**Hand-over after the visit: welding arm for car-body lines**

The customer supplies welding equipment to builders of car-body lines, who fit it into their own lines. It wants a six-axis robot arm for the floor beside the line, 400 a year. The works cost should stay under €28,000, without the control cabinet, which the customer has.

What they need:

- Carry 150 kg, with its centre up to 200 mm ahead of the tool flange. The first deliveries carry a water-cooled TIG torch (3 bar); heavier tools follow on the same arm. Welding current must stay out of the robot.
- Bring the wrist centre at least 2.25 m out from the base's turning axis, and serve stations all round with no dead sector.
- Enter a body shell through a 350 mm round opening, with the wrist held straight.
- Turn at 100°/s or more on the three main axes and 150°/s on the three wrist axes. Return to a point within ±0.1 mm.
- Hold its load when the power fails. If a drive runs away at full speed with the rated load, the main axes must still be stopped mechanically.
- Take no more than 1.1 m square of floor. The line builders' cranes lift 2 tonnes.
- Live with spatter, dust and hosing down: IP65.

What it must fit: tools on an ISO 9409-1-100-6-M8 flange; servo drives on a 400 V three-phase supply. The robot's own electrical supply plugs in at the base. The line builders hang their own hose packages along the arm and want places to fix them.

Maintenance crews work between shifts. They want to change any motor without taking the arm apart.

# The design

## What 150 kg at full stretch asks

I put the shoulder 175 mm ahead of the base axis, with arms of 1,150 and 1,200 mm. The wrist centre then reaches 2,520 mm with the link arm at its lowest, 5° above level, so at 2.25 m the elbow is still bent and can be steered.

The wrist centre is 215 mm behind the flange, so the load sits 415 mm from it.

- **Wrist:** 1,472 N × 0.415 m = 0.61 kN m, about 0.65 with the wrist's own weight.
- **Elbow:** 1,472 N × 1.615 m = 2.4 kN m. Forearm and wrist (estimated 95 and 78 kg) add 1.2, making 3.6.
- **Shoulder:** 1,472 N × 2.765 m = 4.1 kN m. The arms add about as much, making 8.2.

## Five choices that set the layout

| Question | Chosen | Rejected, and why |
|---|---|---|
| Elbow drive | Motor and reducer in the joint | Push rod from the shoulder: its parallelogram locks before 180°, and the elbow turns 275° |
| Shoulder weight | Hydraulic cylinder with gas accumulators beside the arm, 22 kg | Steel spring of equal force: ½ × 51 kN × 0.52 m = 13 kJ, some 90 kg at 140 J/kg |
| A5 and A6 motors | Behind the elbow, with shafts through the forearm | On the wrist: a 98 mm motor makes the 288 mm fork 386 mm wide, over the 350 mm opening |
| A1 end stop | Loose block that trails | The same block fixed: travel ends at 180 − 12 − 3.5 = ±164.5°, leaving a dead sector |
| Large housings | Sand castings | Weldments: cutting, fitting and stress relief on every piece, against patterns shared by 400 a year |

## Taking weight off the shoulder

The cylinder has a 63 mm bore and a 32 mm rod, so its rod side has 2,313 mm². At 220 bar it pulls 51 kN on a 94 mm lever: 4.8 kN m with the arm nearly level. About 3.4 kN m is left for the drive there, and an estimated 3.7 in the worst pose. It needs no power, so it helps the brake too.

## Six drives from two motor sizes

The cost aim asks for repeated parts. A1, A2 and A3 use 20 N m motors, A1's bought in its own housing. A2 and A3 share cone, shield, hub and can, and their shafts differ only in length. The wrist uses three 4.3 N m motors in equal housings.

| Axis | Must hold, kN m | Rated, kN m | Motor × ratio, before losses | Rated speed |
|---|---|---|---|---|
| A1 | inertia only | 3.8 | 20 × 255 = 5.1 | 123°/s |
| A2 | 3.7 | 4.2 | 20 × 265 = 5.3 | 115°/s |
| A3 | 3.6 | 3.7 | 20 × 250 = 5.0 | 112°/s |
| A4 | 0.65 | 0.75 | 4.3 × 220 = 0.95 | 179°/s |
| A5 | 0.65 | 0.75 | 4.3 × 240 = 1.03 | 172°/s |
| A6 | small | 0.41 | 4.3 × 154.5 = 0.66 | 219°/s |

The reducers are bought cycloidal units with their own main bearings. The link arm's waist is a box of 272 × 116 mm with 11 mm walls. Even the shoulder's whole 8.2 kN m gives it only about 16 MPa.

## Two shafts down a slim forearm

A 20 mm tube drives A5, and an 8 mm rod inside it drives A6. Mitre gears and toothed belts carry both to the wrist. The belts run ahead of the reducers, so their stretch is divided by 160 and 103.

At A6's peak the rod carries 824 / 154.5 = 5.3 N m. It twists 11°, which is 0.07° at the flange. Unsupported, it would whirl far below its 5,640 rpm. Four small bearings, 232 mm apart, raise a span's whirling speed to about 18,000 rpm.

The fork hangs on eight M10 screws on a 62 mm circle. At 47 kN each and a friction of 0.15 they hold 8 × 47 × 0.031 × 0.15 = 1.75 kN m, against A4's peak of 1.5. Preload can scatter by more than that margin, so the share of the two pins has to be worked out. The small butt face is heavily pressed, so the fork is ductile iron.

## Stopping a runaway

Crash buffers that fold once absorb the energy and are then renewed.

| Axis | Buffer takes | Axis brings, estimated |
|---|---|---|
| A1 | 70 kN × 100 mm = 7 kJ | 6.7 kJ |
| A2 | 150 kN × 40 mm = 6 kJ | 5.6 kJ |
| A3 | 62 kN × 50 mm = 3.1 kJ | 2.9 kJ |

A1's block slides on a rail under the turntable, 22° each way before it meets a buffer. That allows ±185° of working travel. An A2 hit puts a couple of 150 kN × 0.23 m = 34.5 kN m into the column. From that couple alone, twelve M16 anchors on a 760 mm circle see up to 4 × 34.5 / (12 × 0.76) = 15 kN each; the braked mass of the arm adds to it, and the anchors' rating must cover both.

## Materials and processes

| Pieces | Material | Process, and what it asks |
|---|---|---|
| Foot ring, drum, turntable, column, link arm, crank disc, fork | Ductile iron | Sand casting: 1.5° draft on most walls, 3 mm stock on most machined faces |
| Arm housing, arm tube, nose, swing housing | A356, T6 | Sand casting; iron weighs 2.7 times as much, and A3 has 0.1 kN m to spare |
| Motor cones | A356 | Sand casting, machined on both sides |
| Floor and column plates | S235 | Flame cutting, then milling |
| Most covers, retainers, stop rail | S235 | Laser cutting: flat outlines, no tooling |
| Motor and drive shafts | 42CrMo4, C45 | Turning or sawing, then grinding of the seats |
| A1 wheel; pinion | 42CrMo4; 16MnCr5 | Hobbing; the pinion is case-hardened |
| Wrist motor housings, small brackets | 6061-T6 | Milling from bar or plate |
| Torch mount; core; neck | Phenolic laminate; brass; copper | Turning; turning; tube bending |

The laminate mount keeps the welding current from the flange. Motors, brakes, bearings, mitre gears, belts and seals are bought.

## Cables

One motor connector and one data connector sit on the drum. Their cables rise through an 88 mm bore on the A1 axis. The 26 mm harness runs inside the link arm and loops under the elbow. Twelve plugged M8 threads take the line builders' hose clamps: two on the column, six on the link arm and four on top of the forearm. Without those four, the hoses would hang free over the 1.4 m from elbow to flange.

## Assembly and service

1. The floor plate is anchored first; foot ring and drum go on it.
2. The A1 reducer, turntable and column follow.
3. The A2 drive, link arm, A3 reducer and arm housing come next.
4. The front arm arrives with its A4 drive inside and is screwed on from within. The rear motors and then the A3 motor close the housing.
5. Fork, drive shafts, swing housing and belts follow, then balancer and torch.

Four M16 threads in the column plate take the eye bolts that lift the robot. The A1 motor lifts 69 mm and comes out sideways with the link arm lowered. The arm must be propped before the balancer's gas is let off, and so must the axis of any motor that comes off, since its brake goes with it. Bolt-on props have to be worked out, for 8.2 kN m at the shoulder, 3.6 at the elbow and 0.65 at the wrist. The shoulder's must hold both ways: with the load off, the balancer's 4.8 kN m beats the arms' 4.1 and throws the arm up.

## Check against the brief

| Target | Verdict |
|---|---|
| 150 kg, 200 mm ahead | To be tested: on estimated masses A3 needs 3.6 of its 3.7 kN m, and 10 kg of hoses at 1 m uses up the rest. If weighed parts and hoses pass 3.7, A3 needs a larger reducer |
| Reach 2.25 m | Met: 2,520 mm |
| No dead sector | Met: ±185° |
| 350 mm opening | Met: the straight wrist fits a 311 mm circle |
| 100 and 150°/s | Met: slowest 112 and 172°/s |
| ±0.1 mm | To be tested |
| Hold without power | Met at nominal brake torque: A2 28 N m × 265 = 7.4 kN m for 3.7, A3 7.0 for 3.6, A4 2.0 and A5 2.2 for 0.65. Without the balancer's gas A2 needs 8.2: a stronger brake, or an alarm that gets the arm lowered in time, is still to be settled |
| Mechanical stop | Missed: an A2 hit puts up to 201 kN on bearings rated for 70. A1 has 4% spare energy, A2 and A3 7%, on estimated masses. Their buffers must fold further, not harder, sized on weighed parts, and leave A1 ±180° |
| Floor 1.1 m square | Met: 965 mm |
| 2-tonne crane | Met by estimate: 1,364 kg with floor plate and torch |
| IP65; torch water at 3 bar | To be tested, also with spatter on the harness's open loop |
| Welding current kept out | Insulated by the mount; to be tested |
| Tool flange, 400 V, plugs at the base | Met: six M8 on a 100 mm circle, 400 V motors, both connectors on the drum |
| Hose package fixings | Met: twelve M8 threads, on column, link arm, arm housing and arm tube |
| Any motor changed without dismantling | Missed: five of six; for A4's the front arm comes off, as two shafts run through it. Can the crews live with that? |
| €28,000 | Not costed; shared motors, sand castings and flat covers serve it, but castings and bought parts must be priced before release |

Weak spots, of which I accept the third:

- An A2 hit loads the reducer's bearings with 150 kN or more, above their 70 kN rating, so the reducer is inspected afterwards. It needs main bearings that hold the arm through one such hit with the balancer's pull on top, at worst 150 + 51 = 201 kN. A1's and A3's bearings take 70 and 62 kN from their buffers, and the maker must still give their ratings.
- A3's stop lug is estimated at 146 MPa, of the 165 at which it yields. Its root must be thicker, by how much is still to be worked out.
- A5's buffer takes the wrist and load but not the rotor's energy, which is left to the brake. A4 and A6 have software limits only. The brief asks for mechanical stops on the main axes only, so this can stay.
- The column's wall beside the balancer boss and the arm housing's hub may hold voids; the first castings are cut open there, and any void means new feeders before the series.

The model below still has the old buffers, A2 reducer and stop lug, and no props. We can't release the robot until buffers, the reducers' bearings, lug, props, A2's brake or alarm, the neck's pins, the anchors and the prices are settled, the tests are passed and the crews have agreed to how A4's motor is changed.

design.py (build123d, millimetres) builds the pieces and their assembly, and ends with product, the parts list, where each made piece names the folder of its shop programs. Part 1 of 6:

FILE: design.py
"""Six-axis welding robot, 150 kg, on its floor plate."""
import functools
import math
from bisect import bisect
from itertools import accumulate

from build123d import *


# ---------------------------------------------------------------- axes and pose
A2_X, A2_H = 175, 1010  # shoulder: ahead of A1, above the floor
LINK, FOREARM, WRIST = 1150, 1200, 215  # A2 to A3, A3 to the wrist centre, wrist centre to the flange
DROP, ASIDE = 41, 96  # the forearm's axis: below A3, beside A1
LEAN, DIP, BEND = 21, 12, 12  # link arm back from upright, forearm below level, wrist down

# ---------------------------------------------------------------- shop sizes
STOCK, DRAFT = 3, 1.5  # machining stock and draft of the castings
PLAY, WIDE_PLAY, TIGHT = 0.04, 0.2, 0.04  # off a spigot that aligns a drive (its H7 seat is gauged), off one that needn't, onto a shaft that is pressed
SNUG, SLIP, SHRUNK = 0.02, 0.02, 0.07  # off the seat of a bearing ring that is pressed (N7), onto that of one that floats or is bonded (H7), onto a shaft that a hub is shrunk on
GROUND = 0.5  # off a plate whose face is ground
BREAK = 0.3  # off the cut edges that a hand meets
GAUGE_D, GAUGE_DEPTH = 6, 8  # each axis has a reamed hole on either side of its joint, for the two pins of the mastering gauge
A1_BUFFER, A2_BUFFER, A3_BUFFER, BUFFER_TIP = (50, 150, 12), (50, 70, 12), (30, 80, 10), 0.4  # crash buffers, renewed after a hit: diameter, length, stud; the flat share of their tips
HARNESS_GLAND, POWER_GLAND, SIGNAL_GLAND = 40, 20, 16  # threads of the glands that seal and clamp the cables
HARNESS_D, TRUNK_D, POWER_D, DATA_D = 26, 20, 12, 10  # the harness with all nine leads, and where four or two of them have left it; single cables
CLIP_REACH, CLIP_BAND, HARNESS_GRIP, ELBOW_MOUTH = {HARNESS_D: 20.5, DATA_D: 13}, 2.3, 36, (46, 0, 30)  # a clamp's screw to its cable, and its lined band; the harness's glands and elbows
CLIP_RISE = ELBOW_MOUTH[2] - HARNESS_D / 2 - CLIP_BAND  # from an elbow's seat to that of the clamp in line with it
LARGE_PIN, SMALL_PIN, LINK_PIN, ELBOW_PIN = (16, 16, 16), (8, 10, 10), (20, 18, 18), (12, 14, 10)  # locating pins: diameter, length pressed in, length that stands out
PINNED = {"Foot": LARGE_PIN, "Plate": LARGE_PIN, "Column": LARGE_PIN, "Crank": LARGE_PIN, "Arm": SMALL_PIN, "Fork": SMALL_PIN}  # joints that a dowel places and a diamond pin clocks
PITCH = {3: 0.5, 4: 0.7, 5: 0.8, 6: 1, 8: 1.25, 10: 1.5, 12: 1.75, 16: 2, 20: 2.5}
CLEAR = {3: 3.4, 4: 4.5, 5: 5.5, 6: 6.6, 8: 9, 10: 11, 12: 13.5, 16: 17.5}
HEAD = {3: 5.5, 4: 7, 5: 8.5, 6: 10, 8: 13, 10: 16, 12: 18, 16: 24}  # ISO 4762
SINK = {3: 6.5, 4: 8, 5: 10, 6: 11, 8: 14, 10: 18, 12: 20, 16: 26}
SOCKET = {3: 2.5, 4: 3, 5: 4, 6: 5, 8: 6, 10: 8, 12: 10, 16: 14}


def circle(d, count, first=0, at=(0, 0), skip=()):
    """Points spaced evenly on a bolt circle."""
    turns = [math.radians(first + 360 * k / count) for k in range(count) if k not in skip]
    return [(at[0] + d / 2 * math.cos(t), at[1] + d / 2 * math.sin(t)) for t in turns]


def polar(r, angle, at=(0, 0)):
    return circle(2 * r, 1, angle, at)[0]


def corners(u, v, at=(0, 0)):
    return [(at[0] + a * u, at[1] + b * v) for a, b in ((1, 1), (-1, 1), (-1, -1), (1, -1))]


def oblong(w, h, r, at=(0, 0)):
    """A rectangle with round corners, as a chain of circles (u, v, radius)."""
    return [(u, v, r) for u, v in corners(w / 2 - r, h / 2 - r, at)]


def swung(circles, angle, side=1, at=(0, 0)):
    """A chain of circles, mirrored across the x axis (v changes sign) for side -1, turned about the origin and moved."""
    return [(*polar(side * v, angle + 90, polar(u, angle, at)), r) for u, v, r in circles[::side]]


def octagon(flats, side, r):
    """An octagon with four long sides, as a chain of circles."""
    a, b = flats / 2 - r, side / 2 - r * math.tan(math.pi / 8)
    return [(u, v, r) for u, v in ((a, b), (b, a), (-b, a), (-a, b), (-a, -b), (-b, -a), (b, -a), (a, -b))]


# ---------------------------------------------------------------- base: x ahead, y toward the link arm, z up
FLOOR, FLOOR_T, FLOOR_SEAT = 965, 40, 39
ANCHORS, ANCHOR_SINK = circle(760, 12), (36, 18)  # resin anchors M16 under the foot ring, set before the robot is lowered on
FOOT_D, FOOT_TOP, COLLAR_D, COLLAR_TOP = 905, 66, 810, 90
FOOT_BOLTS, FOOT_SEAT, FOOT_PARTING = circle(870, 11), 62, 50
FOOT_DOWELS = circle(780, 2, 45)
DRUM_D, DRUM_FOOT, DRUM_TOP, DRUM_BORE = 734, 72, 529, 640
DRUM_SCREWS = circle(680, 16, 11.25)
DECK, DECK_WINDOWS = 360, circle(550, 6)  # the A1 reducer's seat
PANEL_R, PANEL_H, PANEL = 398, 150, (160, 120)  # the two wide pads: face radius, middle height, cover
HATCH_R, HATCH_H, HATCH = 380, 128, (96, 72)  # the two narrow pads
PANEL_SCREWS, HATCH_SCREWS = corners(70, 50) + corners(23, 50) + [(70, 0), (-70, 0)], corners(38, 26)
MOTOR_SOCKET, DATA_SOCKET, EARTH_STUD = (0, 16), (-25, -24), (25, -24)
DRUM_EARTH, EARTH_SEAT, LUG_T, TOOTHED_T = (48, 178), 372, 1, 0.8  # the main earth point, a bare face in the connector panel's window; ring terminals and toothed washers
DRAIN_AT, DRAIN_FROM, DRAIN_END = (0, -80), DECK - 44, (-390, 136)  # the drain pipe of A1's oil: from under the deck to behind the side panel
SOCKET_CUTOUT, SOCKET_HOLES, SOCKET_LEADS = (86, 35), corners(51.5, 16), 24  # rectangular connector of size 16 B, EN 175301-801
SOCKET_SCREWS = corners(*SOCKET_HOLES[0], MOTOR_SOCKET)
RIM, RIM_TRACK = (692, 716), 556  # the drum's rim, and the face under the turntable that its seal runs on
SHEET, GASKET, SQUEEZED = 3, 1.5, 1.25  # covers, and the rubber under them, free and fitted
SLEEVE_D, SLEEVE_BORE, SLEEVE_FOOT = 100, 88, 335
A1_OUT, A1_BODY, A1_FLANGE, A1_FACE, A1_TOP = 380, 420, 485, 495, 510  # hollow reducer
A1_AT = circle(450, 1, 135)[0]  # the A1 motor's axis
A1_CARRIER_SCREWS, A1_CASE_SCREWS = circle(290, 12), circle(450, 20, 0, skip=(7, 8))
A1_MOTOR_SCREWS = circle(165, 4, 0, A1_AT)
MODULE, WHEEL_Z, PINION_Z, BACKLASH = 2.5, 157, 23, 0.15
WHEEL_AT, WHEEL_W, WHEEL_BORE, WHEEL_SCREWS = 524, 30 - GROUND, 130, circle(156, 8)
PINION_W, PINION_L, PINION_BORE, PINION_HUB, PINION_SCREW = 32, 61, 28, 46, 48
TABLE_D, TABLE_TOP = 765, 575
TRAIL_R, TRAIL_T, TRAIL_FLOOR, TRAIL_ROOF = 278, 55, 464, 522  # A1 turns more than once round, so its stop trails: radius, thickness, and the levels that it slides between
TRAIL_SPAN, TRAIL_PINS, TRAIL_SWING, TRAIL_CRUSH = 12, 7, 22, 22  # degrees to each side: its ends, its two posts, its free travel, and on into a buffer
POST_D, POST_SEAT, POST_L = 25, 30, 20  # the posts guide it in a groove of the turntable
TRAIL_AT, STOP_RIB, RIB_TOP = 270, oblong(40, 36, 6, (0, 336)), 512  # opposite the rib in the drum that it meets
TRAIL_POSTS = [polar(TRAIL_R, s * TRAIL_PINS) for s in (1, -1)]
BUFFER_Z, BUFFER_SEAT = 492, 85  # A1's buffers lie along tangents of the stop's path: their level, and their seats along these
BUFFER_TURN = TRAIL_SPAN + TRAIL_SWING + math.degrees(math.atan2(A1_BUFFER[1] - BUFFER_SEAT, TRAIL_R - BUFFER_TIP * A1_BUFFER[0] / 2))
ABUTMENT = [(226, BUFFER_SEAT + 1, 4), (296, BUFFER_SEAT + 1, 4), (278, 124, 6), (210, 124, 6)]  # as cast
RAIL, RAIL_T, RAIL_TURN = (260, 308), 10, 68  # the stop slides on a greased rail between the abutments: radii, thickness, degrees to its screws
RAIL_SCREWS = [polar(r, TRAIL_AT + s * RAIL_TURN) for s in (1, -1) for r in (RAIL[0] + 12, RAIL[1] - 12)]
PLATE, PLATE_SIDE, PLATE_T, PLATE_RIM = 540, 350, 40 - GROUND, 32
PLATE_TOP, COLUMN_FOOT = TABLE_TOP + PLATE_T, TABLE_TOP + 30
A1_SEAT, PINION_AT = TABLE_TOP + 15, WHEEL_AT - 2  # the A1 motor is sunk in the plate, so that it comes out under the balancer
PLATE_SCREWS = [p for side in (35, 105) for p in corners(254, side) + corners(side, 254)]
PLATE_DOWELS = circle(560, 2, 45)
LIFTING_HOLES = [(x, y) for x in (-70, 150) for y in (254, -254)]  # the robot is hoisted by four M16 eye bolts of 500 kg at 45 degrees
FILLER_AT, OIL_LEVEL = polar(214, 63), WHEEL_AT + 8  # filler, vent and dipstick of the gear chamber, over a bay between two screws
COLUMN_SCREWS = circle(370, 12, 15, skip=(3, 4, 5))
COLUMN_DOWELS = circle(300, 2, 30)

# ---------------------------------------------------------------- column and arms: x ahead, y up, z away from the link arm
A2_AT, PIVOT = (A2_X, A2_H), (-245, 965)
COLUMN_SIDE = [(*A2_AT, 202), (40, 790, 400), (-235, 965, 90), (-330, 690, -160), (-90, 590, 62), (90, 590, 62), (335, 665, -165)]
COLUMN_FAR = [(0, 0), (20, 0.7), (40, 1.5), (60, 2.8), (80, 5.4), (100, 10), (128, 24), (142, 40), (146, 56)]  # level, and how far the outline is drawn in there
COLUMN_NEAR = [(0, 0), (-7, 1), (-12, 5), (-14, 12)]
COLUMN_WALL, COLUMN_D = 13, 430
A2_FLANGE, A2_BODY, A2_OUT = 380, 320, 300  # reducer diameters
A2_SEAT, A2_BACK, A2_FACE, A2_MOTOR = 28, 88, -62, 150  # levels of its flange, back and output, and of the motor
A2_CASE_SCREWS, A2_OUT_SCREWS, A2_DOWELS = circle(350, 20, 9), circle(168, 12, 15), circle(230, 1, 90)  # the output's rim centres the link arm, and a diamond pin clocks it
SERVICE_AT, SERVICE, SERVICE_Z = (-112, 965), (136, 192), 149
SERVICE_SCREWS = corners(54, 82) + corners(60, 28) + [(0, 88), (0, -88)]
BOARD, BOARD_T, BOARD_AT, BOARD_HOLES = (92, 96), 1.6, (0, 20), corners(40, 42)
DATA_PLUG, SWITCH_PLUG, RESOLVER_PLUGS = (24, 42), (-22, 42), [(x, y) for x in (-39, 39) for y in (24, 2, -20)]
SERVICE_LEADS, DATA_CLIP, CLIP_STANDOFF = [(28, -56), (-4, -56)], (-38, -40), 30
GLAND_AT, GLAND_D, GLAND_Z, GLAND_SCREWS = (-124, 820), 128, -17, circle(112, 6, 30)
GLAND_LEADS = [(19, 0), polar(31, 125), polar(34, -115), polar(34, -170)]  # harness, A1 power, pressure switch, A1 signal
A2_RANGE, STOP_R, STOP_TURN = (5, 140), 240, 212  # the link arm's angles above level; where A2's stop stands
STOP_AT, STOP_D, STOP_L, STOP_SEAT, STOP_BOSS, STOP_FACE = polar(STOP_R, STOP_TURN, A2_AT), 50, 66, 70, 90, -16
LUG_R, LUG_SEATS, LUG_H, LUG_GAP = 230, (10, 140), 52, 2  # a lug on the link arm carries a buffer for each end of its travel: their tangents, the seats along these, height, air to the pin
LUG_SIDE, LUG_ROOT = [(156, -70, 6), (203, -15, -12), (249, 3, 6), (241, 22, 12), (132, 96, 6)], (160, 20, 38)  # from the seat: the lug as cast, and the boss behind it in the hollow arm
LUG_TURNS = [STOP_TURN - end + s * math.degrees(math.asin((STOP_D / 2 + LUG_GAP + A2_BUFFER[1] - level) / STOP_R)) for s, end, level in zip((1, -1), A2_RANGE, LUG_SEATS)]
LUGS = list(zip(("-Y", "+Y"), (1, -1), LUG_SEATS, LUG_TURNS))
LUG_ROOTS = [polar(s * (level + LUG_ROOT[1]), turn + 90, polar(LUG_ROOT[0], turn)) for _, s, level, turn in LUGS]
ZERO_FLAT, ZERO_AT, ZERO_BAR, ZERO_SCREWS = A2_X + 199, (A2_H, 44), (18, 72, 5), [(0, 24), (0, -24)]  # the bar that A2's mastering gauge rests on
COLUMN_CLAMP, COLUMN_CLAMP_AT = [Pos(*A2_AT) * Rot(0, 0, turn) for turn in (44, 52)], (201, [(0, 22)])  # two plugged holes for the clamp of a hose package

SEAM, BEAD = -52, (2, 5)  # the link arm's parting line, and the bead along it: how far it stands out, and its width
LINK_ROWS = [(x, -w, w, z, inner, 6, SEAM) for x, w, z, inner in (
    (-178, 178, -144, -18), (5, 178, -144, -18), (250, 160, -141, -20), (560, 136, -138, -22),
    (820, 138, -142, -24), (990, 153, -147, -25), (1145, 165, -124, -25), (1315, 165, -110, -25))]
LINK_ENDS = (178, "z"), (165, "z")
LINK_WALL, HUB_FLOOR = 11, -90
A3_AT, LINK_EXIT, EXIT_Z = (LINK, 0), (845, 45), -20
LINK_EARTH = (0, -20)
LINK_CLIP = (LINK_EXIT[0] - 75, LINK_EXIT[1] + CLIP_REACH[HARNESS_D])  # where the loop over A3 begins
BACK_RING, BACK_CORD = 160, 4  # an O-ring behind the A3 reducer, squeezed by a quarter, shuts the hollow link arm
CLAMP_HOLES, CLAMP_LEVELS = [(x, z) for x in (130, 620) for z in (-88, -108)], (-166, -130)  # for the clamps of a hose package, and plugged until it is fitted
FACE_HOLES, FACE_LEVEL = [(945, 5), (945, 35)], -145  # a third pair, on the outer face under the elbow
A3_FLANGE, A3_BODY, A3_OUT = 305, 250, 240
A3_SEAT, A3_RING, A3_BACK, A3_FACE, A3_FLOOR, A3_MOTOR = -20, 2, -84, 8, 19, 184
A3_CASE_SCREWS, A3_OUT_SCREWS, A3_DOWELS = circle(278, 16, 11.25), circle(182, 18), circle(120, 1, 90)  # the output's rim centres the forearm, and a diamond pin clocks it
A3_RANGE, A3_STOP_R, A3_STOP_Z, A3_LUG_GAP = (-120, 155), 195, -8.5, 9  # a lug on the forearm meets two buffers on the link arm
A3_LUG_TURN, A3_STOP_TURN = sum(A3_RANGE) / 2, (A3_RANGE[1] - A3_RANGE[0]) / 2 + A3_LUG_GAP
A3_LUG, A3_LUG_END, A3_BLOCK_LEVELS = oblong(62, 48, 8, (A3_STOP_R - 4, 0)), -19, (-24, 3)
A3_BLOCK_SIDE = [(A3_STOP_R + u, A3_BUFFER[1] + v, 6) for u, v in ((-18, 6), (18, 6), (22, 30))]  # half of the block that carries both buffers
A3_BLOCK = [p for s in (1, -1) for p in swung(A3_BLOCK_SIDE, s * A3_STOP_TURN, s, A3_AT)]
CRANK_D, CRANK_SEAT, CRANK_FACE, CRANK_R = 256, -134, -158, 95
CRANK_PARTING, CRANK_HUB, CRANK_HOLES = 9, 66, circle(228, 18, 10)  # the hub carries the harness's gland
CRANK_DOWELS, CRANK_SCREWS = CRANK_HOLES[2::9], [p for k, p in enumerate(CRANK_HOLES) if k not in (0, 17, 2, 11, 4, 5)]  # none beside the journal or over the harness's way
PIN_D, PIN_L, EYE_BORE, EYE_W, EYE_D, BALANCER_Z = 50, 35, 75, 28, 104, -201  # the rod's eye: spherical plain bearing GE 50, ISO 12240-1, on a journal that is cast on
PIN_FACE, PIN_END = BALANCER_Z + PIN_L / 2, BALANCER_Z - PIN_L / 2 + 0.3  # the retainer clamps the inner ring
PIVOT_BORE, PIVOT_L = 80, 40  # the cylinder's eye: double-row cylindrical roller bearing NNF 5010, which keeps the balancer upright
PIVOT_FACE, PIVOT_END = PIN_FACE + (PIVOT_L - PIN_L) / 2, PIN_END - (PIVOT_L - PIN_L) / 2
CRANK_TURN = math.degrees(math.atan2(PIVOT[1] - A2_H, PIVOT[0] - A2_X)) % 360  # the crank points at the pivot when the arm is upright
CRANK_AT = circle(2 * CRANK_R, 1, CRANK_TURN + LEAN, A2_AT)[0]
BALANCER_L = math.dist(PIVOT, CRANK_AT)
MANIFOLD, MANIFOLD_AT, MANIFOLD_Y = (270, 36, 56), 65, 56  # length, height, width; its middle and its seat on the cylinder
MANIFOLD_SCREWS, MANIFOLD_PORT, ACCUMULATORS = corners(22, 18, (165, 0)), 165, [(76, 0), (-30, 0)]
PORT_RING, PORT_DEPTH = 14, 1.5  # the seat of a 10 x 2 O-ring, squeezed by a quarter

CONE_D, CONE_PILOT, CONE_FLANGE, CONE_TOP, CONE_SCREWS = 316, 210, 22, 58, circle(288, 12, 15)  # the A2 and A3 motors: z outward from the flange
CONE_PARTING, STATOR_D, STACK, ROTOR_BORE = 9, 180, (1, 37), 112
HEADS, SMALL_HEADS, AIR = 10, 6.5, 3  # length of the end windings, and the air round them
HUB_END, SPRING_ROOM, SHIM = STACK[1] + 3, 1.5, 1  # a wave spring behind each floating bearing; shims are picked on assembly
SHIELD_SCREWS, BRAKE_SCREWS, CAN_SCREWS = circle(195, 6), circle(70, 3, 60), circle(118, 4, 45)
POWER_AT, SIGNAL_AT, CAN_FLAT = (-83, 0), 117, -35.5  # sockets on the cone, and on the can beside the resolver
POWER_TURNS, POWER_MOUTH = (210, 115), (32, 0, 19)  # the angled sockets are swivelled toward their leads
BRAKE_DISC, BRAKE_KEY = 70, 83
CONE_WAY, CAN_WAY = -44.5, -29  # holes that take the thermistor's lead past brake and resolver to the signal plug
A2_SHAFT, A3_SHAFT, DRIVE_D = 100, 214, 24  # how far the shafts stand out

REAR, SEAM_1, SEAM_2, NOSE_END = -212, 355, 770, 938  # along the forearm, from A3
ARM_ROWS = [(x, y0, y1, ASIDE - w, ASIDE + w, 6, ASIDE) for x, y0, y1, w in (
    (REAR - 8, -150, 121, 78), (-110, -157, 139, 83), (0, -166, 165, 87), (90, -163, 152, 87), (220, -149, 98, 88), (SEAM_1 + 8, -141, 61, 90))]
TUBE_ROWS = [(SEAM_1 - 8, -99.5, 103, -90, 90, 6, 0), (560, -84, 87, -78, 78, 6, 0), (SEAM_2 + 8, -68, 70, -66, 66, 6, 0)]
NOSE_ROWS = [(SEAM_2 - 12, -69, 71, -67, 67, 6, 0), (850, -63, 64, -62, 62, 6, 0), (NOSE_END + 8, -56, 56, -56, 56, 6, 0)]
CREST_ROWS = [(x, 40, y, ASIDE - w, ASIDE + w, 8, ASIDE) for x, y, w in ((-104, 134, 56), (-60, 160, 55), (0, 171, 52), (90, 158, 47), (180, 119, 41), (236, 84, 37))]  # the raised panel on top
ARM_WALL, ARM_AXIS, SEAM_GAP = 11, (-DROP, ASIDE), 3
ARM_FLOOR, ARM_FLOOR_D = 31, 350  # the thick floor on the A3 reducer, which runs out into the walls
TUBE_SCREWS, TUBE_DOWELS, NOSE_SCREWS = corners(76.5, 53), [(87, 34), (-85, -34)], corners(47, 34) + corners(34, 47)
TUBE_FLANGE, NOSE_FLANGE = 22, 38  # both seams are screwed from inside, through flanges so thick
TUBE_PLUG, TUBE_PAD = (440, 0), -90  # a plug on the tube's side, through which the A4 reducer's seal is inspected
REAR_SCREWS = [(-139, ASIDE + s * 24) for s in (1, -1)] + [(y, ASIDE + s * z) for y, z in ((62, 56), (100, 30)) for s in (1, -1)]
REAR_DOWELS, REAR_T = [(-139, ASIDE), (100, ASIDE)], 10
CAP_SCREWS = circle(120, 4)
BOX, BOX_AT, BOX_Y = (104, 96, 50), (-150, ASIDE), 143
BOX_OUTLINE = oblong(*BOX[:2], 9)
BOX_SCREWS, STRIPS, STRIP_HOLES = corners(44, 40), [(-29, 0), (29, 0)], [(0, 28.5), (0, -28.5)]
STRIP_SCREWS = [(x, y) for x, _ in STRIPS for _, y in STRIP_HOLES]
BOX_GLANDS, BOX_REAR_GLAND = [(-14, 33), (14, 33)], (0, 33)
EYE_AT, EYE_Y = (290, ASIDE), 82  # this eye lifts the forearm alone
HOUSING_CLAMP, TUBE_CLAMP = (168, [(30, ASIDE + 15), (30, ASIDE - 15)]), (71, [(750, 15), (750, -15)])  # plugged holes on top for the clamps of a hose package, in the crest and in the nose's flange: level, places
HARNESS_CLIPS, CLIP_Z = [(38, -38), (38, 14)], 41  # hold the harness off the A3 shaft and the drive tube
ARM_ENTRY, ENTRY_Y = (HARNESS_CLIPS[0][0] + CLIP_REACH[HARNESS_D], CLIP_Z + HARNESS_D / 2 + CLIP_BAND), -170  # the harness's elbow, straight under them
REAR_CLIP = (-50, 60)  # where the loop over A3 ends, on the link arm's side of cap, lead and box

SQUARE, MOTOR_L, HOUSING_L, MOTOR_PILOT = 124, 98, 74, 72  # the wrist motors: z backward from the front face
MOTOR_OUTLINE, TIES, SMALL_BRAKE_SCREWS = oblong(SQUARE, SQUARE, 18), circle(140, 4, 45), circle(83, 3, 30)
SMALL_STATOR, SMALL_STACK, SMALL_ROTOR = 115, (16.5, 41.5), 72
SMALL_DISC, POWER_PORT, SIGNAL_PORT = 49, 56, 86  # levels of the brake disc and of the two sockets
WRIST_MOUTH = (22, 0, 9)  # of their angled plugs
SHIELD_WAY, SHIELD_SLOT = 50, 15  # the thermistor's hole through the shield, and the depth of the slot in which it meets the resolver's lead
ADAPTER_T, ADAPTER_SCREWS = 14, circle(108, 4, 20)
WRIST_FLANGE, WRIST_BODY, WRIST_OUT, A4_L, A5_BACK, A5_FACE_D = 169, 145, 126, 74, 24, 100  # the A4 and A5 reducers
WRIST_CASE_SCREWS, NECK_SCREWS, CHEEK_SCREWS = circle(157, 16, 11.25), circle(62, 10, 18), circle(80, 12)
FORK_DOWELS, FORK_SCREWS = NECK_SCREWS[2::5], [p for k, p in enumerate(NECK_SCREWS) if k % 5 != 2]
TORQUE_D, TORQUE_BORE, TORQUE_FROM, TORQUE_TO = 80, 40, SEAM_1 + A4_L - 3, 944
DRIVE_TUBE, DRIVE_TUBE_BORE, DRIVE_ROD, TUBE_SQUARE, ROD_SQUARE, SQUARE_L = 20, 14, 8, 17, 6, 30
STEADIES = [254 + 232 * k for k in range(4)]  # ball bearings between rod and tube: a span whirls at 18,000 rpm, and the rod turns at 5640
TUBE_NOSE, TUBE_KEY = 9, 19  # the tube runs on past its gear, to carry the rod behind the other gear: how far, and from its end to its key
ROD_PILOT, ROD_SEAL_W = (16, 5), 4  # in that nose a 688 ball bearing, outside and width, and behind it the rod's seal, so wide
PILOT_SEAT, PILOT_DRILL = 10, 15.7  # both share one ground seat: its depth, and the drill that opens it

COVER_T, COVER_EDGE = 6, 2.5
FORK_GAP, FORK_W, FORK_H = 90, 138, 66  # half sizes, about the wrist centre
FORK_BACK, FORK_INSIDE, NECK_D, NECK_END, CHEEK_FLOOR = -244, -158, 96, -259, 104
MITRE_M, MITRE_Z, MITRE_BACK, SPIRAL = 1.5, 28, 34, 20
GEAR_BORE, NECK_FLOOR, FORK_PLUG = 80, -236, (-196, 0)  # the oil bath in the crossbar
BELT_PITCH, BELT_W, BELT_Z, SMALL_PULLEY, LARGE_PULLEY = 5, 20, 124.5, 28, 42  # A5's belt pulls 350 N at the peak and 400 against the brake, and may pull 560
PULLEY_SEAT, IDLER_W = (111, 137), 24
A5_APEX, A6_APEX = -199.2, -186.7  # set by belts of 575 and 550 mm
TUBE_SHIM, ROD_SHIM = A5_APEX - MITRE_BACK - NECK_FLOOR, FORK_INSIDE + 6.5 - A6_APEX - MITRE_BACK  # between each input gear and its bearing: they set the mesh and take the thrust
IDLER_PIVOT, IDLER_L, IDLER_TURN, IDLER_D, IDLER_T = (-126, 32), 31, 2.5, 28, 5  # a swing of 10 degrees takes up 1 mm of belt
IDLER_AT = circle(2 * IDLER_L, 1, IDLER_TURN, IDLER_PIVOT)[0]
HOLDER_D, HOLDER_SCREWS = 45, [(0, 30), (0, -30)]
HOLDER_RING, HOLDER_GROOVE = 96, (41.8, 2.7)  # a 41 x 2 O-ring, squeezed by a fifth, keeps the oil off the belts: its level, its groove's diameter and width
CHEEK_POCKET = [(0, 0, 49), (-95, 38, 12), (-212.5, 27, 12), (-212.5, -27, 12), (-95, -38, 12)]
COVER_SIDE = [(0, 0, 61), (-207, 37, 22), (-207, -37, 22)]
COVER_SCREWS = [circle(108, 1, a)[0] for a in (30, -30, 90, -90)] + [(x, s * y) for x, y in ((-126, 52.5), (-200, 49)) for s in (1, -1)]
BEVEL_CAP_D, BEVEL_CAP_SCREWS, RING_SCREWS = 104, circle(92, 4, 45), circle(90, 4, 45)
A5_BUFFER, A5_BUFFER_SEAT = (110, 60, 18), 11  # a ring on the bevel cap, which the A6 reducer's case meets at each end of A5's travel: outside, bore, length; its level
SWING_W, SWING_FACE, SWING_R = 78, 108, 94
SWING_SIDE = [(0, 0, SWING_R), (92, -60, 22), (92, 60, 22)]
A6_FLANGE, A6_BODY, A6_OUT, A6_BACK, A6_RING, A6_FACE = 145, 120, 104, 92, 145, 184
A6_CASE_SCREWS, A6_OUT_SCREWS = circle(133, 12, 15), circle(84, 6, 15)
FLANGE_D, FLANGE_BORE, FLANGE_HOLES, FLANGE_PIN = 125, 63, circle(100, 6, 0), circle(100, 1, 90)  # ISO 9409-1-100-6-M8
MOUNT_L, NECK_OD, NECK_ID, NECK_SEAT, SLEEVE_OD = 110, 24, 14, 50, 27  # the water-cooled TIG torch
CORE_D, CORE, TORCH_PORT, NECK_SET, DIMPLE = 44, (14, 90), 34, 78, 2.3  # its live core in the insulating mount
GAS_D, WATER_D, TUBE_GRIP, WATER_AT, WATER_PORT, NECK_RING = 4, 3, 0.2, 5, 47, 20  # two tubes in the neck lead gas and water to its end; the water returns round them
NECK_RUN, NECK_BEND, NECK_R, NECK_NOSE = 80, 22, 150, 84
TIP_M, TIP_PITCH, TIP_THREAD, NOZZLE_THREAD, NOZZLE_BACK = 16, 1.5, 17.5, 27, 24  # the threads at the neck's end
ELECTRODE_D, ELECTRODE_AT, ELECTRODE_SET = 3.2, 12, 17
GAS_GLAND, GLAND_FLOOR, TIP_BACK = 7, -6.5, -14.5  # in the electrode holder a 4 x 2 O-ring, squeezed by a quarter, parts the water from the gas
TIP_WAIST, TIP_GLAND = 13.6, (16.8, 4.3)  # and one of 13 x 2 in the neck's mouth, squeezed by a fifth, shuts the holder's thread
TIP_LEAD, TIP_LEAD_ANGLE = 1.5, 20  # the mouth's lead-in for that ring, ISO 3601-2; a collar on the holder keeps the ring behind it
TIP_MOUTH = TIP_GLAND[0] + 2 * TIP_LEAD * math.tan(math.radians(TIP_LEAD_ANGLE))
WATER_FLAT = 20.5  # the faces that the water couplings seal on


# ---------------------------------------------------------------- sculpted bodies
def section(x, y0, y1, z0, z1, n, mid, slope, side):
    """The outline across X at x: y0 to y1 wide at height mid, z0 to z1 high. n: 2 an ellipse, 3 full, 6 nearly square; (above, below) if they differ. Both halves lean in from mid by slope, the draft."""
    y, half, edges = (y0 + y1) / 2, (y1 - y0) / 2, []
    for high, power in zip((z1 - mid, z0 - mid), n if isinstance(n, tuple) else (n, n)):
        if abs(high) < 1e-6:
            edges.append(Edge.make_line((x, y1, mid), (x, y0, mid)))
            continue
        lean = min(slope * abs(high), 0.6 * half)
        turns = [k * math.pi / 400 for k in range(401)]
        rise = [abs(math.sin(t)) ** (2 / power) if 0 < k < 400 else 0 for k, t in enumerate(turns)]
        fine = [Vector(x, y + (half - lean * r) * math.copysign(abs(math.cos(t)) ** (2 / power), math.cos(t)), mid + high * r) for t, r in zip(turns, rise)]
        run = [0, *accumulate((b - a).length for a, b in zip(fine, fine[1:]))]
        spots = [(bisect(run, s := run[-1] * k / 12) - 1, s) for k in range(1, 12)]
        points = [fine[0], *(fine[i] + (fine[i + 1] - fine[i]) * ((s - run[i]) / (run[i + 1] - run[i])) for i, s in spots), fine[-1]]
        ways = [Vector(0, -lean, way * high).normalized() * (run[-1] / 12) for way in (1, -1)]
        edges.append(Edge.make_spline(points, ways, parameters=list(range(13)), scale=False))
    return Wire([edges[side < 0], Edge.make_line((x, y0, mid), (x, y1, mid))] if side else edges)


def rounded(s, depth, how):
    """Rows that close the end s over depth: a "dome", a barrel about "y" or "z" (which narrows at its tip, for draft), or "flat" with an edge of that radius."""
    x, y0, y1, z0, z1, n, mid = s
    y, out = (y0 + y1) / 2, []
    for f in (0.12, 0.2, 0.3, 0.4, 0.5, 0.6, 0.7, 0.8, 0.87, 0.93, 0.97, 0.99, 1):
        fy, fz = {"dome": (f, f), "y": (1, f), "z": (f, 1 - (1 - f) ** 4 * 1.3), "flat": (1, 1)}[how]
        edge = abs(depth) * (1 - f) * (how == "flat")
        out.append((x + depth * (1 - math.sqrt(1 - f * f)), y + (y0 - y) * fy + edge, y + (y1 - y) * fy - edge, mid + (z0 - mid) * fz + edge, mid + (z1 - mid) * fz - edge, n, mid))
    return out


def even(rows):
    """Rows at even steps, on curves that pass through the given ones and never overshoot them: a loft through uneven sections bulges."""
    flat = [(*r[:5], *(r[5] if isinstance(r[5], tuple) else (r[5], r[5])), r[6]) for r in rows]
    steps = [math.hypot(b[0] - a[0], max(abs(v - u) for u, v in zip(a[1:5], b[1:5]))) for a, b in zip(flat, flat[1:])]
    rates = [[(v - u) / h for u, v in zip(a, b)] for a, b, h in zip(flat, flat[1:], steps)]
    slopes = [rates[0], *([2 * p * q / (p + q) if p * q > 0 else 0 for p, q in zip(a, b)] for a, b in zip(rates, rates[1:])), rates[-1]]
    out, count = [], min(max(round(sum(steps) / 15), 20), 40)
    for i in range(count):
        s, k = i * sum(steps) / (count - 1), 0
        while k < len(steps) - 1 and s > steps[k]:
            s, k = s - steps[k], k + 1
        t, h = s / steps[k], steps[k]
        r = [(1 + 2 * t) * (1 - t) ** 2 * a + t * (1 - t) ** 2 * h * p + t * t * (3 - 2 * t) * b + t * t * (t - 1) * h * q for a, b, p, q in zip(flat[k], flat[k + 1], slopes[k], slopes[k + 1])]
        out.append((*r[:5], (r[5], r[6]), r[7]))
    return out


def laid(rows, wall, start, end, past):
    rows = [(*r[:5], r[5] if len(r) > 5 else 2.5, r[6] if len(r) > 6 else (r[3] + r[4]) / 2) for r in rows]
    if wall:
        slope = lambda k, i: (rows[min(k + 1, len(rows) - 1)][i] - rows[max(k - 1, 0)][i]) / (rows[min(k + 1, len(rows) - 1)][0] - rows[max(k - 1, 0)][0])
        rows = [(r[0], *(r[i] + wall * math.hypot(1, slope(k, i)) * (1 if i % 2 else -1) for i in range(1, 5)), *r[5:]) for k, r in enumerate(rows)]
    for way, how in ((1, start), (-1, end)):
        first, rest = (rows[0], rows[1:]) if way > 0 else (rows[-1], rows[-2::-1])
        first = (first[0] + way * (wall if how else -past * bool(wall)), *first[1:])
        rows = ((rounded(first, way * max(how[0] - wall, 1), how[1]) if how else [first]) + rest)[::way]
    return even(rows)


def body(rows, wall=0.0, start=None, end=None, side=0, past=1.0, draft=1.5, at=Plane.XY):
    """A smooth solid along X through rows (x, y0, y1, z0, z1, n, mid); n and mid may be left off; mid = z0 (a flat bottom) is for solid bodies with square or dome ends only.
    start, end: (depth, "dome", "y", "z" or "flat") closes that end inside the first or last x, round or with an edge radius, and the next row lies further in than depth; None cuts it square and leaves it open.
    With wall: the room inside, which runs past an open end. side: 1 or -1 gives only what lies above or below mid; a room then reaches 1 past it, so that a half shell is the one less the other. at: where X, Y and Z lie."""
    rows = [(*r[:6], r[6] - side * bool(wall)) for r in laid(rows, wall, start, end, past)]
    near = [(rows[max(k - 1, 0)], rows[min(k + 1, len(rows) - 1)]) for k in range(len(rows))]
    steep = [min(math.hypot(1, max(abs(b[1] - a[1]), abs(b[2] - a[2])) / (b[0] - a[0])), 4) for a, b in near]
    return Solid.make_loft([at * section(*r, math.tan(math.radians(draft)) * s, side) for r, s in zip(rows, steep)])


def chain(circles, inset=0):
    """The arcs (start, middle, end, centre, radius) of an outline that runs anticlockwise round circles and along their tangents. A negative radius is a hollow."""
    cs = [(u, v, r - inset) for u, v, r in circles]
    normals = [math.atan2(b[1] - a[1], b[0] - a[0]) - math.acos((a[2] - b[2]) / math.dist(a[:2], b[:2])) for a, b in zip(cs, cs[1:] + cs[:1])]
    arcs = []
    for (u, v, r), first, last in zip(cs, normals[-1:] + normals, normals):
        turn = (last - first) % math.tau if r > 0 else -((first - last) % math.tau)
        arcs.append((*((u + r * math.cos(t), v + r * math.sin(t)) for t in (first, first + turn / 2, last)), (u, v), r))
    return arcs


def point(way, level, u=0, v=0):
    """The point at that level along the axis of way, and at u and v on the other two axes."""
    place = [u, v]
    place.insert("XYZ".index(way[1]), level)
    return Vector(*place)


def outward(way):
    return point(way, int(way[0] + "1"))


def spot(way, level, at=(0, 0)):
    """The place on a face that looks toward way."""
    return Location(Plane(point(way, level, *at), x_dir=point(way, 0, 1, 0), z_dir=outward(way)))


def outline(circles, level=0, inset=0, way="+Z"):
    arcs = [[point(way, level, *p) for p in arc[:3]] for arc in chain(circles, inset)]
    return Face(Wire([edge for a, b in zip(arcs, arcs[1:] + arcs[:1]) for edge in (Edge.make_three_point_arc(*a), Edge.make_line(a[2], b[0]))]))


def pillow(circles, levels, wall=0, way="+Z", ruled=False):
    """A solid through one outline, drawn in more at each level."""
    return Solid.make_loft([outline(circles, level, inset + wall, way).outer_wire() for level, inset in levels], ruled)


def half(points, radius=0):
    """A half section through (diameter, z), to be revolved about z; corners off the axis may be rounded."""
    face = Face(Wire.make_polygon([(d / 2, 0, z) for d, z in points]))
    return face.fillet_2d(radius, [v for v in face.vertices() if v.X > 0]) if radius else face


def rod(d, a, b, at=(0, 0), way="+Z", d_end=None):
    """A cylinder or cone from level a to level b."""
    plane = Plane(spot("+-"[b < a] + way[1], a, at))
    return Solid.make_cone(d / 2, d_end / 2, abs(b - a), plane) if d_end else Solid.make_cylinder(d / 2, abs(b - a), plane)


def boss(d, a, b, at=(0, 0), way="+Z"):
    """A drafted boss that is d across at its end b."""
    return rod(d + 2 * abs(b - a) * math.tan(math.radians(DRAFT)), a, b, at, way, d)


def pad(circles, a, b, way="+Z"):
    """A drafted pad that has the outline at its end b."""
    return pillow(circles, [(a, -abs(b - a) * math.tan(math.radians(DRAFT))), (b, 0)], way=way, ruled=True)


def gable(way, level, parting, pull="Z", reach=80, draft=DRAFT):
    """All that lies beyond a face which stands along the pull: its two halves lean in from the parting, and end on that level."""
    out, along, rise = outward(way), outward("+" + pull), reach * math.tan(math.radians(draft))
    across, ridge = out.cross(along) * 1500, point(way, level) + along * parting + out * rise
    rim = [ridge + along * s - out * abs(s) * rise / reach + out * lift - across for s, lift in ((-600, 0), (0, 0), (600, 0), (600, 300), (-600, 300))]
    return Solid.extrude(Face(Wire.make_polygon(rim)), across * 2)


# ---------------------------------------------------------------- machined features
FEATURES = []  # what has been cut from the piece in hand, in order, for its programs and its list of threads


def cut(kind, tools, **sizes):
    add(tools, mode=Mode.SUBTRACT)
    FEATURES.append(dict(kind=kind, **sizes))


def sunk(way, level, points, profile):
    """A tool of that half section at each point."""
    tool = Solid.revolve(half(profile), 360, Axis.Z)
    return [tool.moved(spot(way, level, p)) for p in points]


def faced(way, level, size, at=(0, 0), over=16):
    """A flat face that is open all round; size is a diameter or an outline."""
    tool = Solid.extrude(outline(size, level, way=way), outward(way) * over) if isinstance(size, list) else sunk(way, level, [at], [(0, 0), (size, 0), (size, over), (0, over)])
    cut("face", tool, way=way, level=level, size=size, at=at, over=over)


def seat(way, level, d, depth, at=(0, 0), lead=1, over=0, fit=True):
    """A round seat or bore below that level, with its lead-in; over clears the stock above."""
    mouth = [(d, -lead), (d + 2 * lead, 0)] if lead else [(d, over)]
    cut("seat", sunk(way, level, [at], [(0, -depth), (d, -depth), *mouth, (0, over)]), way=way, level=level, d=d, depth=depth, at=at, lead=lead, over=over, fit=fit)


def recess(way, level, d, depth, at=(0, 0), over=0):
    """A round clearance that nothing fits."""
    seat(way, level, d, depth, at, 0, over, False)


def spigot(way, level, d, depth, outer, at=(0, 0), lead=1, over=0):
    """A round spigot whose end lies on that level, and the face round it."""
    top = [(d, -lead), (d - 2 * lead, 0)] if lead else [(d, over)]
    cut("spigot", sunk(way, level, [at], [(d, -depth), *top, (outer, over), (outer, -depth)]), way=way, level=level, d=d, depth=depth, outer=outer, at=at, lead=lead, over=over)


def pocket(way, level, circles, depth, over=0):
    tool = Solid.extrude(outline(circles, level + over * int(way[0] + "1"), way=way), -outward(way) * (depth + over))
    cut("pocket", tool, way=way, level=level, circles=circles, depth=depth, over=over)


def land(way, level, circles, depth, reach=14):
    """A seating face that is left standing; the shallow step round it shows as a seam."""
    step = outline(circles, level, -reach, way) - outline(circles, level, way=way)
    cut("land", Solid.extrude(step.face(), -outward(way) * depth), way=way, level=level, circles=circles, depth=depth, reach=reach)


def slab(circles, a, b, way="+Z"):
    """A plate of that outline, from level a to level b."""
    extrude(outline(circles, a, way=way), b - a, dir=outward(way))
    FEATURES.append(dict(kind="slab", way=way, circles=circles, low=a, high=b))


def curved_slot(way, level, r, middle, span, width, depth):
    """A slot with round ends along a circle about the axis, span degrees to each side of middle."""
    with BuildSketch(Plane.XY.offset(level), mode=Mode.PRIVATE) as slot:
        SlotArc(Edge.make_three_point_arc(*(polar(r, middle + s * span) for s in (-1, 0, 1))), width)
    cut("slot", Solid.extrude(slot.sketch.face(), -outward(way) * depth), way=way, level=level, r=r, middle=middle, span=span, width=width, depth=depth)


def ring_groove(outer, z, d, width):
    """The groove of an O-ring in a round along z."""
    cut("groove", rod(outer + 2, z - width / 2, z + width / 2) - rod(d, z - width / 2, z + width / 2), outer=outer, z=z, d=d, width=width)


def back_faced(level, points, width, at=(0, 0)):
    """Screw seats behind a flange that looks toward +x, left by a disc cutter that goes out from the flange's opening to each point."""
    cut("undercut", [Solid.extrude(outline([(*p, 31.5), (*at, 31.5)], level, way="+X"), (-width, 0, 0)) for p in points], way="+X", level=level, points=points, d=63, width=width, at=at)


def keyseat(way, level, width, depth, start, end):
    pocket(way, level, [(*start, width / 2), (*end, width / 2)], depth)


def drilled(way, level, points, d, depth, over=0, flat=False, ream=False, frame=Location()):
    lead = [(d, -0.4), (d + 0.8, 0)] if ream else [(d, over)]
    tools = [frame * tool for tool in sunk(way, level, points, [(0, -depth), (d, -depth), *lead, (0, over)])]
    cut("hole", tools, way=way, level=level, points=points, d=d, depth=depth, over=over, flat=flat, ream=ream, frame=frame)


def reamed(way, level, points, d, depth):
    drilled(way, level, points, d, depth, ream=True)


def gauge_hole(way, level, at):
    reamed(way, level, [at], GAUGE_D, GAUGE_DEPTH)


def bolted(way, level, points, m, depth, sink=0, over=0):
    """Clearance holes for screws of size m, with counterbores so deep."""
    if sink:
        drilled(way, level, points, SINK[m], sink, over, flat=True)
    drilled(way, level - sink * int(way[0] + "1"), points, CLEAR[m], depth - sink)


def countersunk(way, level, points, m, depth):
    """Clearance holes for ISO 10642 screws."""
    drilled(way, level, points, CLEAR[m], depth)
    d = 2.24 * m + 0.2
    cut("cone", sunk(way, level, points, [(0, -d / 2), (d, 0), (0, 0)]), way=way, level=level, points=points, d=d)


def tapped(way, level, points, m, depth, through=False, pitch=None, over=0, frame=Location()):
    """Threads; a blind one is drilled three pitches deeper. A slanted one is given in a frame of its own."""
    pitch = pitch or PITCH[m]
    core = round(m - pitch + 0.01, 1)
    floor = [(0, -depth)] if through else [(0, -depth - 3 * pitch), (core, -depth - 3 * pitch), (core, -depth)]
    tools = [frame * tool for tool in sunk(way, level, points, [*floor, (m, -depth), (m, over), (0, over)])]
    cut("thread", tools, way=way, level=level, points=points, d=m, core=core, depth=depth, pitch=pitch, through=through, over=over, frame=frame)


def male(d, pitch, start, end):
    """An outside thread along z."""
    FEATURES.append(dict(kind="stud", d=d, pitch=pitch, start=start, end=end))


def keyway(width, reach, a, b):
    """A broached keyway toward +x, in a bore along z."""
    cut("broach", Solid.make_box(reach, width, b - a, Plane((0, -width / 2, a))), section={"type": "keyway", "w": width, "to": reach}, start=a, end=b)


def square_hole(flats, a, b):
    cut("broach", Solid.make_box(flats, flats, b - a, Plane((-flats / 2, -flats / 2, a))), section={"type": "rect", "w": flats, "h": flats, "r": 0}, start=a, end=b)


def steps(start, *lengths):
    """The line along diameters (d, up to z) that follow each other from start."""
    ends = [start] + [z for _, z in lengths]
    return [p for (d, z), before in zip(lengths, ends) for p in ((d, before), (d, z))]


def turned(outside, inside=None, edge=0.5, drilled=False):
    """The half section between an outer and an inner line, both by rising z, with its square outer corners chamfered; a drilled bore only at its mouths."""
    rim = outside + (inside[::-1] if inside else [(0, outside[-1][1]), (0, outside[0][1])])
    points = []
    for a, b, c in zip(rim[-1:] + rim, rim, rim[1:] + rim[:1]):
        into, away = Vector((b[0] - a[0]) / 2, b[1] - a[1]), Vector((c[0] - b[0]) / 2, c[1] - b[1])
        size = min(edge, round(min(into.length, away.length) / 2.5, 1))
        if b[0] and size >= 0.1 and not (drilled and b in inside[1:-1]) and into.normalized().cross(away.normalized()).Z > 0.999:
            points += [(b[0] + 2 * w.X * size, b[1] + w.Y * size) for w in (-into.normalized(), away.normalized())]
        else:
            points.append(b)
    FEATURES.append(dict(kind="turn", points=points))
    return half(points)


def ring(outer, inner, a, b, edge=0.3):
    return turned(steps(a, (outer, b)), steps(a, (inner, b)), edge)


def moved(points, at):
    return [(u + at[0], v + at[1]) for u, v in points]


def spur(teeth):
    """An involute gear's outline, with a tooth on +x."""
    pitch, pressure = MODULE * teeth / 2, math.radians(20)
    base, root, tip = pitch * math.cos(pressure), pitch - 1.25 * MODULE, pitch + MODULE
    involute = lambda r: math.tan(a := math.acos(min(base / r, 1))) - a
    width = lambda r: (math.pi * MODULE / 2 - BACKLASH) / (2 * pitch) + involute(pitch) - involute(r)
    low, edges = max(base, root), []
    for k in range(teeth):
        at = lambda r, side, n=k: (r * math.cos(t := math.tau * n / teeth + side * width(r)), r * math.sin(t))
        flank = [low, (low + pitch) / 2, pitch, (pitch + tip) / 2, tip]
        edges += [Edge.make_spline([at(r, side) for r in flank]) for side in (-1, 1)]
        edges += [Edge.make_line(at(tip, -1), at(tip, 1)), Edge.make_line(at(root, 1), at(root, -1, k + 1))]
        edges += [Edge.make_line(at(root, side), at(low, side)) for side in (-1, 1) if low > root]
    return Face(Wire(edges))


# ================================================================ base and axis 1
def make_floor_plate():
    with BuildPart() as plate:
        slab(oblong(FLOOR, FLOOR, 6), 0, FLOOR_T)
        spigot("+Z", FLOOR_T, 620, FLOOR_T - FLOOR_SEAT, FOOT_D + 3, lead=0)  # the foot ring's seat
        drilled("+Z", FLOOR_SEAT, ANCHORS, *ANCHOR_SINK, flat=True)
        bolted("+Z", FLOOR_SEAT - ANCHOR_SINK[1], ANCHORS, 16, FLOOR_SEAT - ANCHOR_SINK[1])
        tapped("+Z", FLOOR_SEAT, FOOT_BOLTS, 16, 26)
        reamed("+Z", FLOOR_SEAT, FOOT_DOWELS, 16, 18)
    return plate.part

def foot_ring_casting():
    low, land = FLOOR_SEAT - STOCK, DRUM_FOOT + STOCK
    with BuildPart() as casting:
        revolve(half([(600, FOOT_PARTING - 2.5), (630, FOOT_PARTING - 2.5), (636, low), (FOOT_D - 1, low), (FOOT_D, FOOT_PARTING), (FOOT_D - 2, FOOT_TOP), (COLLAR_D + 2, FOOT_TOP), (COLLAR_D - 2, COLLAR_TOP), (752, COLLAR_TOP),
                      (749, land), (DRUM_BORE + 8, land), (DRUM_BORE + 6, land + 8), (603, land + 8)], 2.5), Axis.Z)
        for way, width in (("+Y", PANEL[0]), ("-Y", PANEL[0]), ("+X", HATCH[0]), ("-X", HATCH[0])):  # gaps in the collar for the drum's pads
            middle = outward(way) * 395
            size = (width + 30, 90) if "Y" in way else (90, width + 30)
            add(pad(oblong(*size, 6, (middle.X, middle.Y)), COLLAR_TOP + 5, DRUM_FOOT - 3), mode=Mode.SUBTRACT)
    return casting.part


def make_foot_ring():
    with BuildPart() as foot:
        add(foot_ring_casting())
        faced("-Z", FLOOR_SEAT, FOOT_D + 10)
        bolted("-Z", FLOOR_SEAT, DRUM_SCREWS, 12, 37, 13)
        reamed("-Z", FLOOR_SEAT, FOOT_DOWELS, 16, 18)
        recess("+Z", DRUM_FOOT + 8, DRUM_BORE + 12, 0, over=8)
        spigot("+Z", DRUM_FOOT + 8, DRUM_BORE - WIDE_PLAY, 8, DRUM_D + 10)
        bolted("+Z", FOOT_TOP, FOOT_BOLTS, 16, FOOT_TOP - FLOOR_SEAT, FOOT_TOP - FOOT_SEAT, 2)
    return foot.part


DRUM_PADS = [("+Y", PANEL_R, PANEL_H, PANEL, PANEL_SCREWS), ("-Y", PANEL_R, PANEL_H, PANEL, PANEL_SCREWS),
             ("+X", HATCH_R, HATCH_H, HATCH, HATCH_SCREWS), ("-X", HATCH_R, HATCH_H, HATCH, HATCH_SCREWS)]


def base_drum_pattern():
    low, pad_top = DRUM_FOOT - STOCK, DECK + 8 + STOCK
    with BuildPart() as pattern:
        revolve(half([(0, low), (DRUM_D + 2, low), (RIM[1], DRUM_TOP + STOCK), (RIM[0], DRUM_TOP + STOCK), (685, DECK), (430, DECK), (410, pad_top), (A1_OUT - 6, pad_top), (A1_OUT - 14, DECK + STOCK), (0, DECK + STOCK)], 4), Axis.Z)
        add(pad(STOP_RIB, DECK - 5, RIB_TOP))
        for way, radius, height, (w, h), _ in DRUM_PADS:
            middle = outward(way) * (radius - 33.3)
            size = (w + 8, 70) if "Y" in way else (70, w + 8)
            add(pad(oblong(*size, 5, (middle.X, middle.Y)), low, height + h / 2 + 6))
    return pattern.part


def base_drum_core():
    with BuildPart() as core:
        revolve(half([(0, 20), (DRUM_BORE - 14, 20), (DRUM_BORE - 8, DRUM_FOOT - STOCK), (DRUM_BORE - 8, 106), (708, 114), (698, DECK - 18), (400, DECK - 18),
                      (360, DECK - 42), (SLEEVE_BORE, DECK - 42), (SLEEVE_BORE, DECK + 11), (SLEEVE_BORE - 6, DECK + 60), (0, DECK + 60)], 4), Axis.Z)
        rib = Face(Wire.make_polygon([(x, -7, z) for x, z in ((110, DECK), (110, DECK - 50), (360, DECK - 130), (360, DECK))]))
        add([boss(110, DECK - 30, DECK + 40, at) for at in DECK_WINDOWS])
        for way, radius, height, (w, h), _ in DRUM_PADS:
            extrude(outline(oblong(w - 38, h - 38, 11, (0, height)), 290 * int(way[0] + "1"), way=way), radius - 293, dir=outward(way))
        extrude(outline(oblong(48, 48, 9, moved([DRUM_EARTH], (15, 15))[0]), EARTH_SEAT + STOCK, way="+Y"), 30, dir=(0, -1, 0), mode=Mode.SUBTRACT)
        with PolarLocations(0, 6, 30):
            add(Solid.extrude(rib, (0, 14, 0)), mode=Mode.SUBTRACT)
    return core.part


def make_base_drum():
    with BuildPart() as drum:
        add(base_drum_pattern())
        add(base_drum_core(), mode=Mode.SUBTRACT)
        faced("-Z", DRUM_FOOT, 850)
        seat("-Z", DRUM_FOOT, DRUM_BORE, 12)
        tapped("-Z", DRUM_FOOT, DRUM_SCREWS, 12, 25)
        faced("+Z", DRUM_TOP, RIM[1] + 8, over=6)  # the rim seal's seat
        gauge_hole("-X", -359, (0, 500))
        recess("+Z", DECK + 8, 436, 0, over=6)
        seat("+Z", DECK + 8, A1_OUT, 8)
        seat("+Z", DECK, SLEEVE_D, DECK - SLEEVE_FOOT)
        tapped("+Z", DECK, A1_CARRIER_SCREWS, 16, 30)
        keyseat("+Z", DECK, 22, 5, (0, -SLEEVE_D / 2), DRAIN_AT)  # from the lowest point of the oil, beside the sleeve
        tapped("+Z", DECK - 5, [DRAIN_AT], 16, 37, True, 1.5)
        recess("+Y", EARTH_SEAT, 24, 0, DRUM_EARTH, 4)
        tapped("+Y", EARTH_SEAT, [DRUM_EARTH], 6, 12)
        for way, radius, height, (w, h), screws in DRUM_PADS:
            level = radius * int(way[0] + "1")
            faced(way, level, oblong(w + 30, h + 50, 4, (0, height - 5)))
            pocket(way, level, oblong(w - 36, h - 36, 12, (0, height)), 4)
            tapped(way, level, moved(screws, (0, height)), 6, 13)
    return drum.part


def sheet_piece(shape, holes, thickness=SHEET, windows=()):
    """A flat piece cut from sheet; holes: (points, diameter)."""
    with BuildPart() as cover:
        if isinstance(shape, list):
            slab(shape, 0, thickness)
        else:
            add(rod(shape, 0, thickness))
            FEATURES.append(dict(kind="slab", way="+Z", circles=[(0, 0, shape / 2)], low=0, high=thickness))
        for points, d in holes:
            drilled("+Z", thickness, points, d, thickness)
        for window in windows:
            pocket("+Z", thickness, window, thickness)
    return cover.part


def make_connector_panel():
    holes = [(PANEL_SCREWS, CLEAR[6]), ([DATA_SOCKET], 20.4), ([EARTH_STUD], CLEAR[8]), (SOCKET_SCREWS, CLEAR[4])]
    return sheet_piece(oblong(*PANEL, 6), holes, windows=[oblong(*SOCKET_CUTOUT, 2, MOTOR_SOCKET)])


def make_side_panel():
    return sheet_piece(oblong(*PANEL, 6), [(PANEL_SCREWS, CLEAR[6])])


def make_hatch():
    return sheet_piece(oblong(*HATCH, 6), [(HATCH_SCREWS, CLEAR[6])])


def gasket(size, corner, screws, m):
    return sheet_piece(oblong(*size, corner), [(screws, CLEAR[m])], GASKET, [oblong(size[0] - 32, size[1] - 32, 14)])


def make_panel_gasket():
    return gasket(PANEL, 6, PANEL_SCREWS, 6)


def make_hatch_gasket():
    return gasket(HATCH, 6, HATCH_SCREWS, 6)


def make_cable_sleeve():
    length = COLUMN_FOOT - 1 - SLEEVE_FOOT
    with BuildPart() as sleeve:
        revolve(turned(steps(0, (SLEEVE_D - 2 * PLAY, 26), (SLEEVE_D, length)), steps(0, (SLEEVE_BORE, length)), 1), Axis.Z)
    return sleeve.part
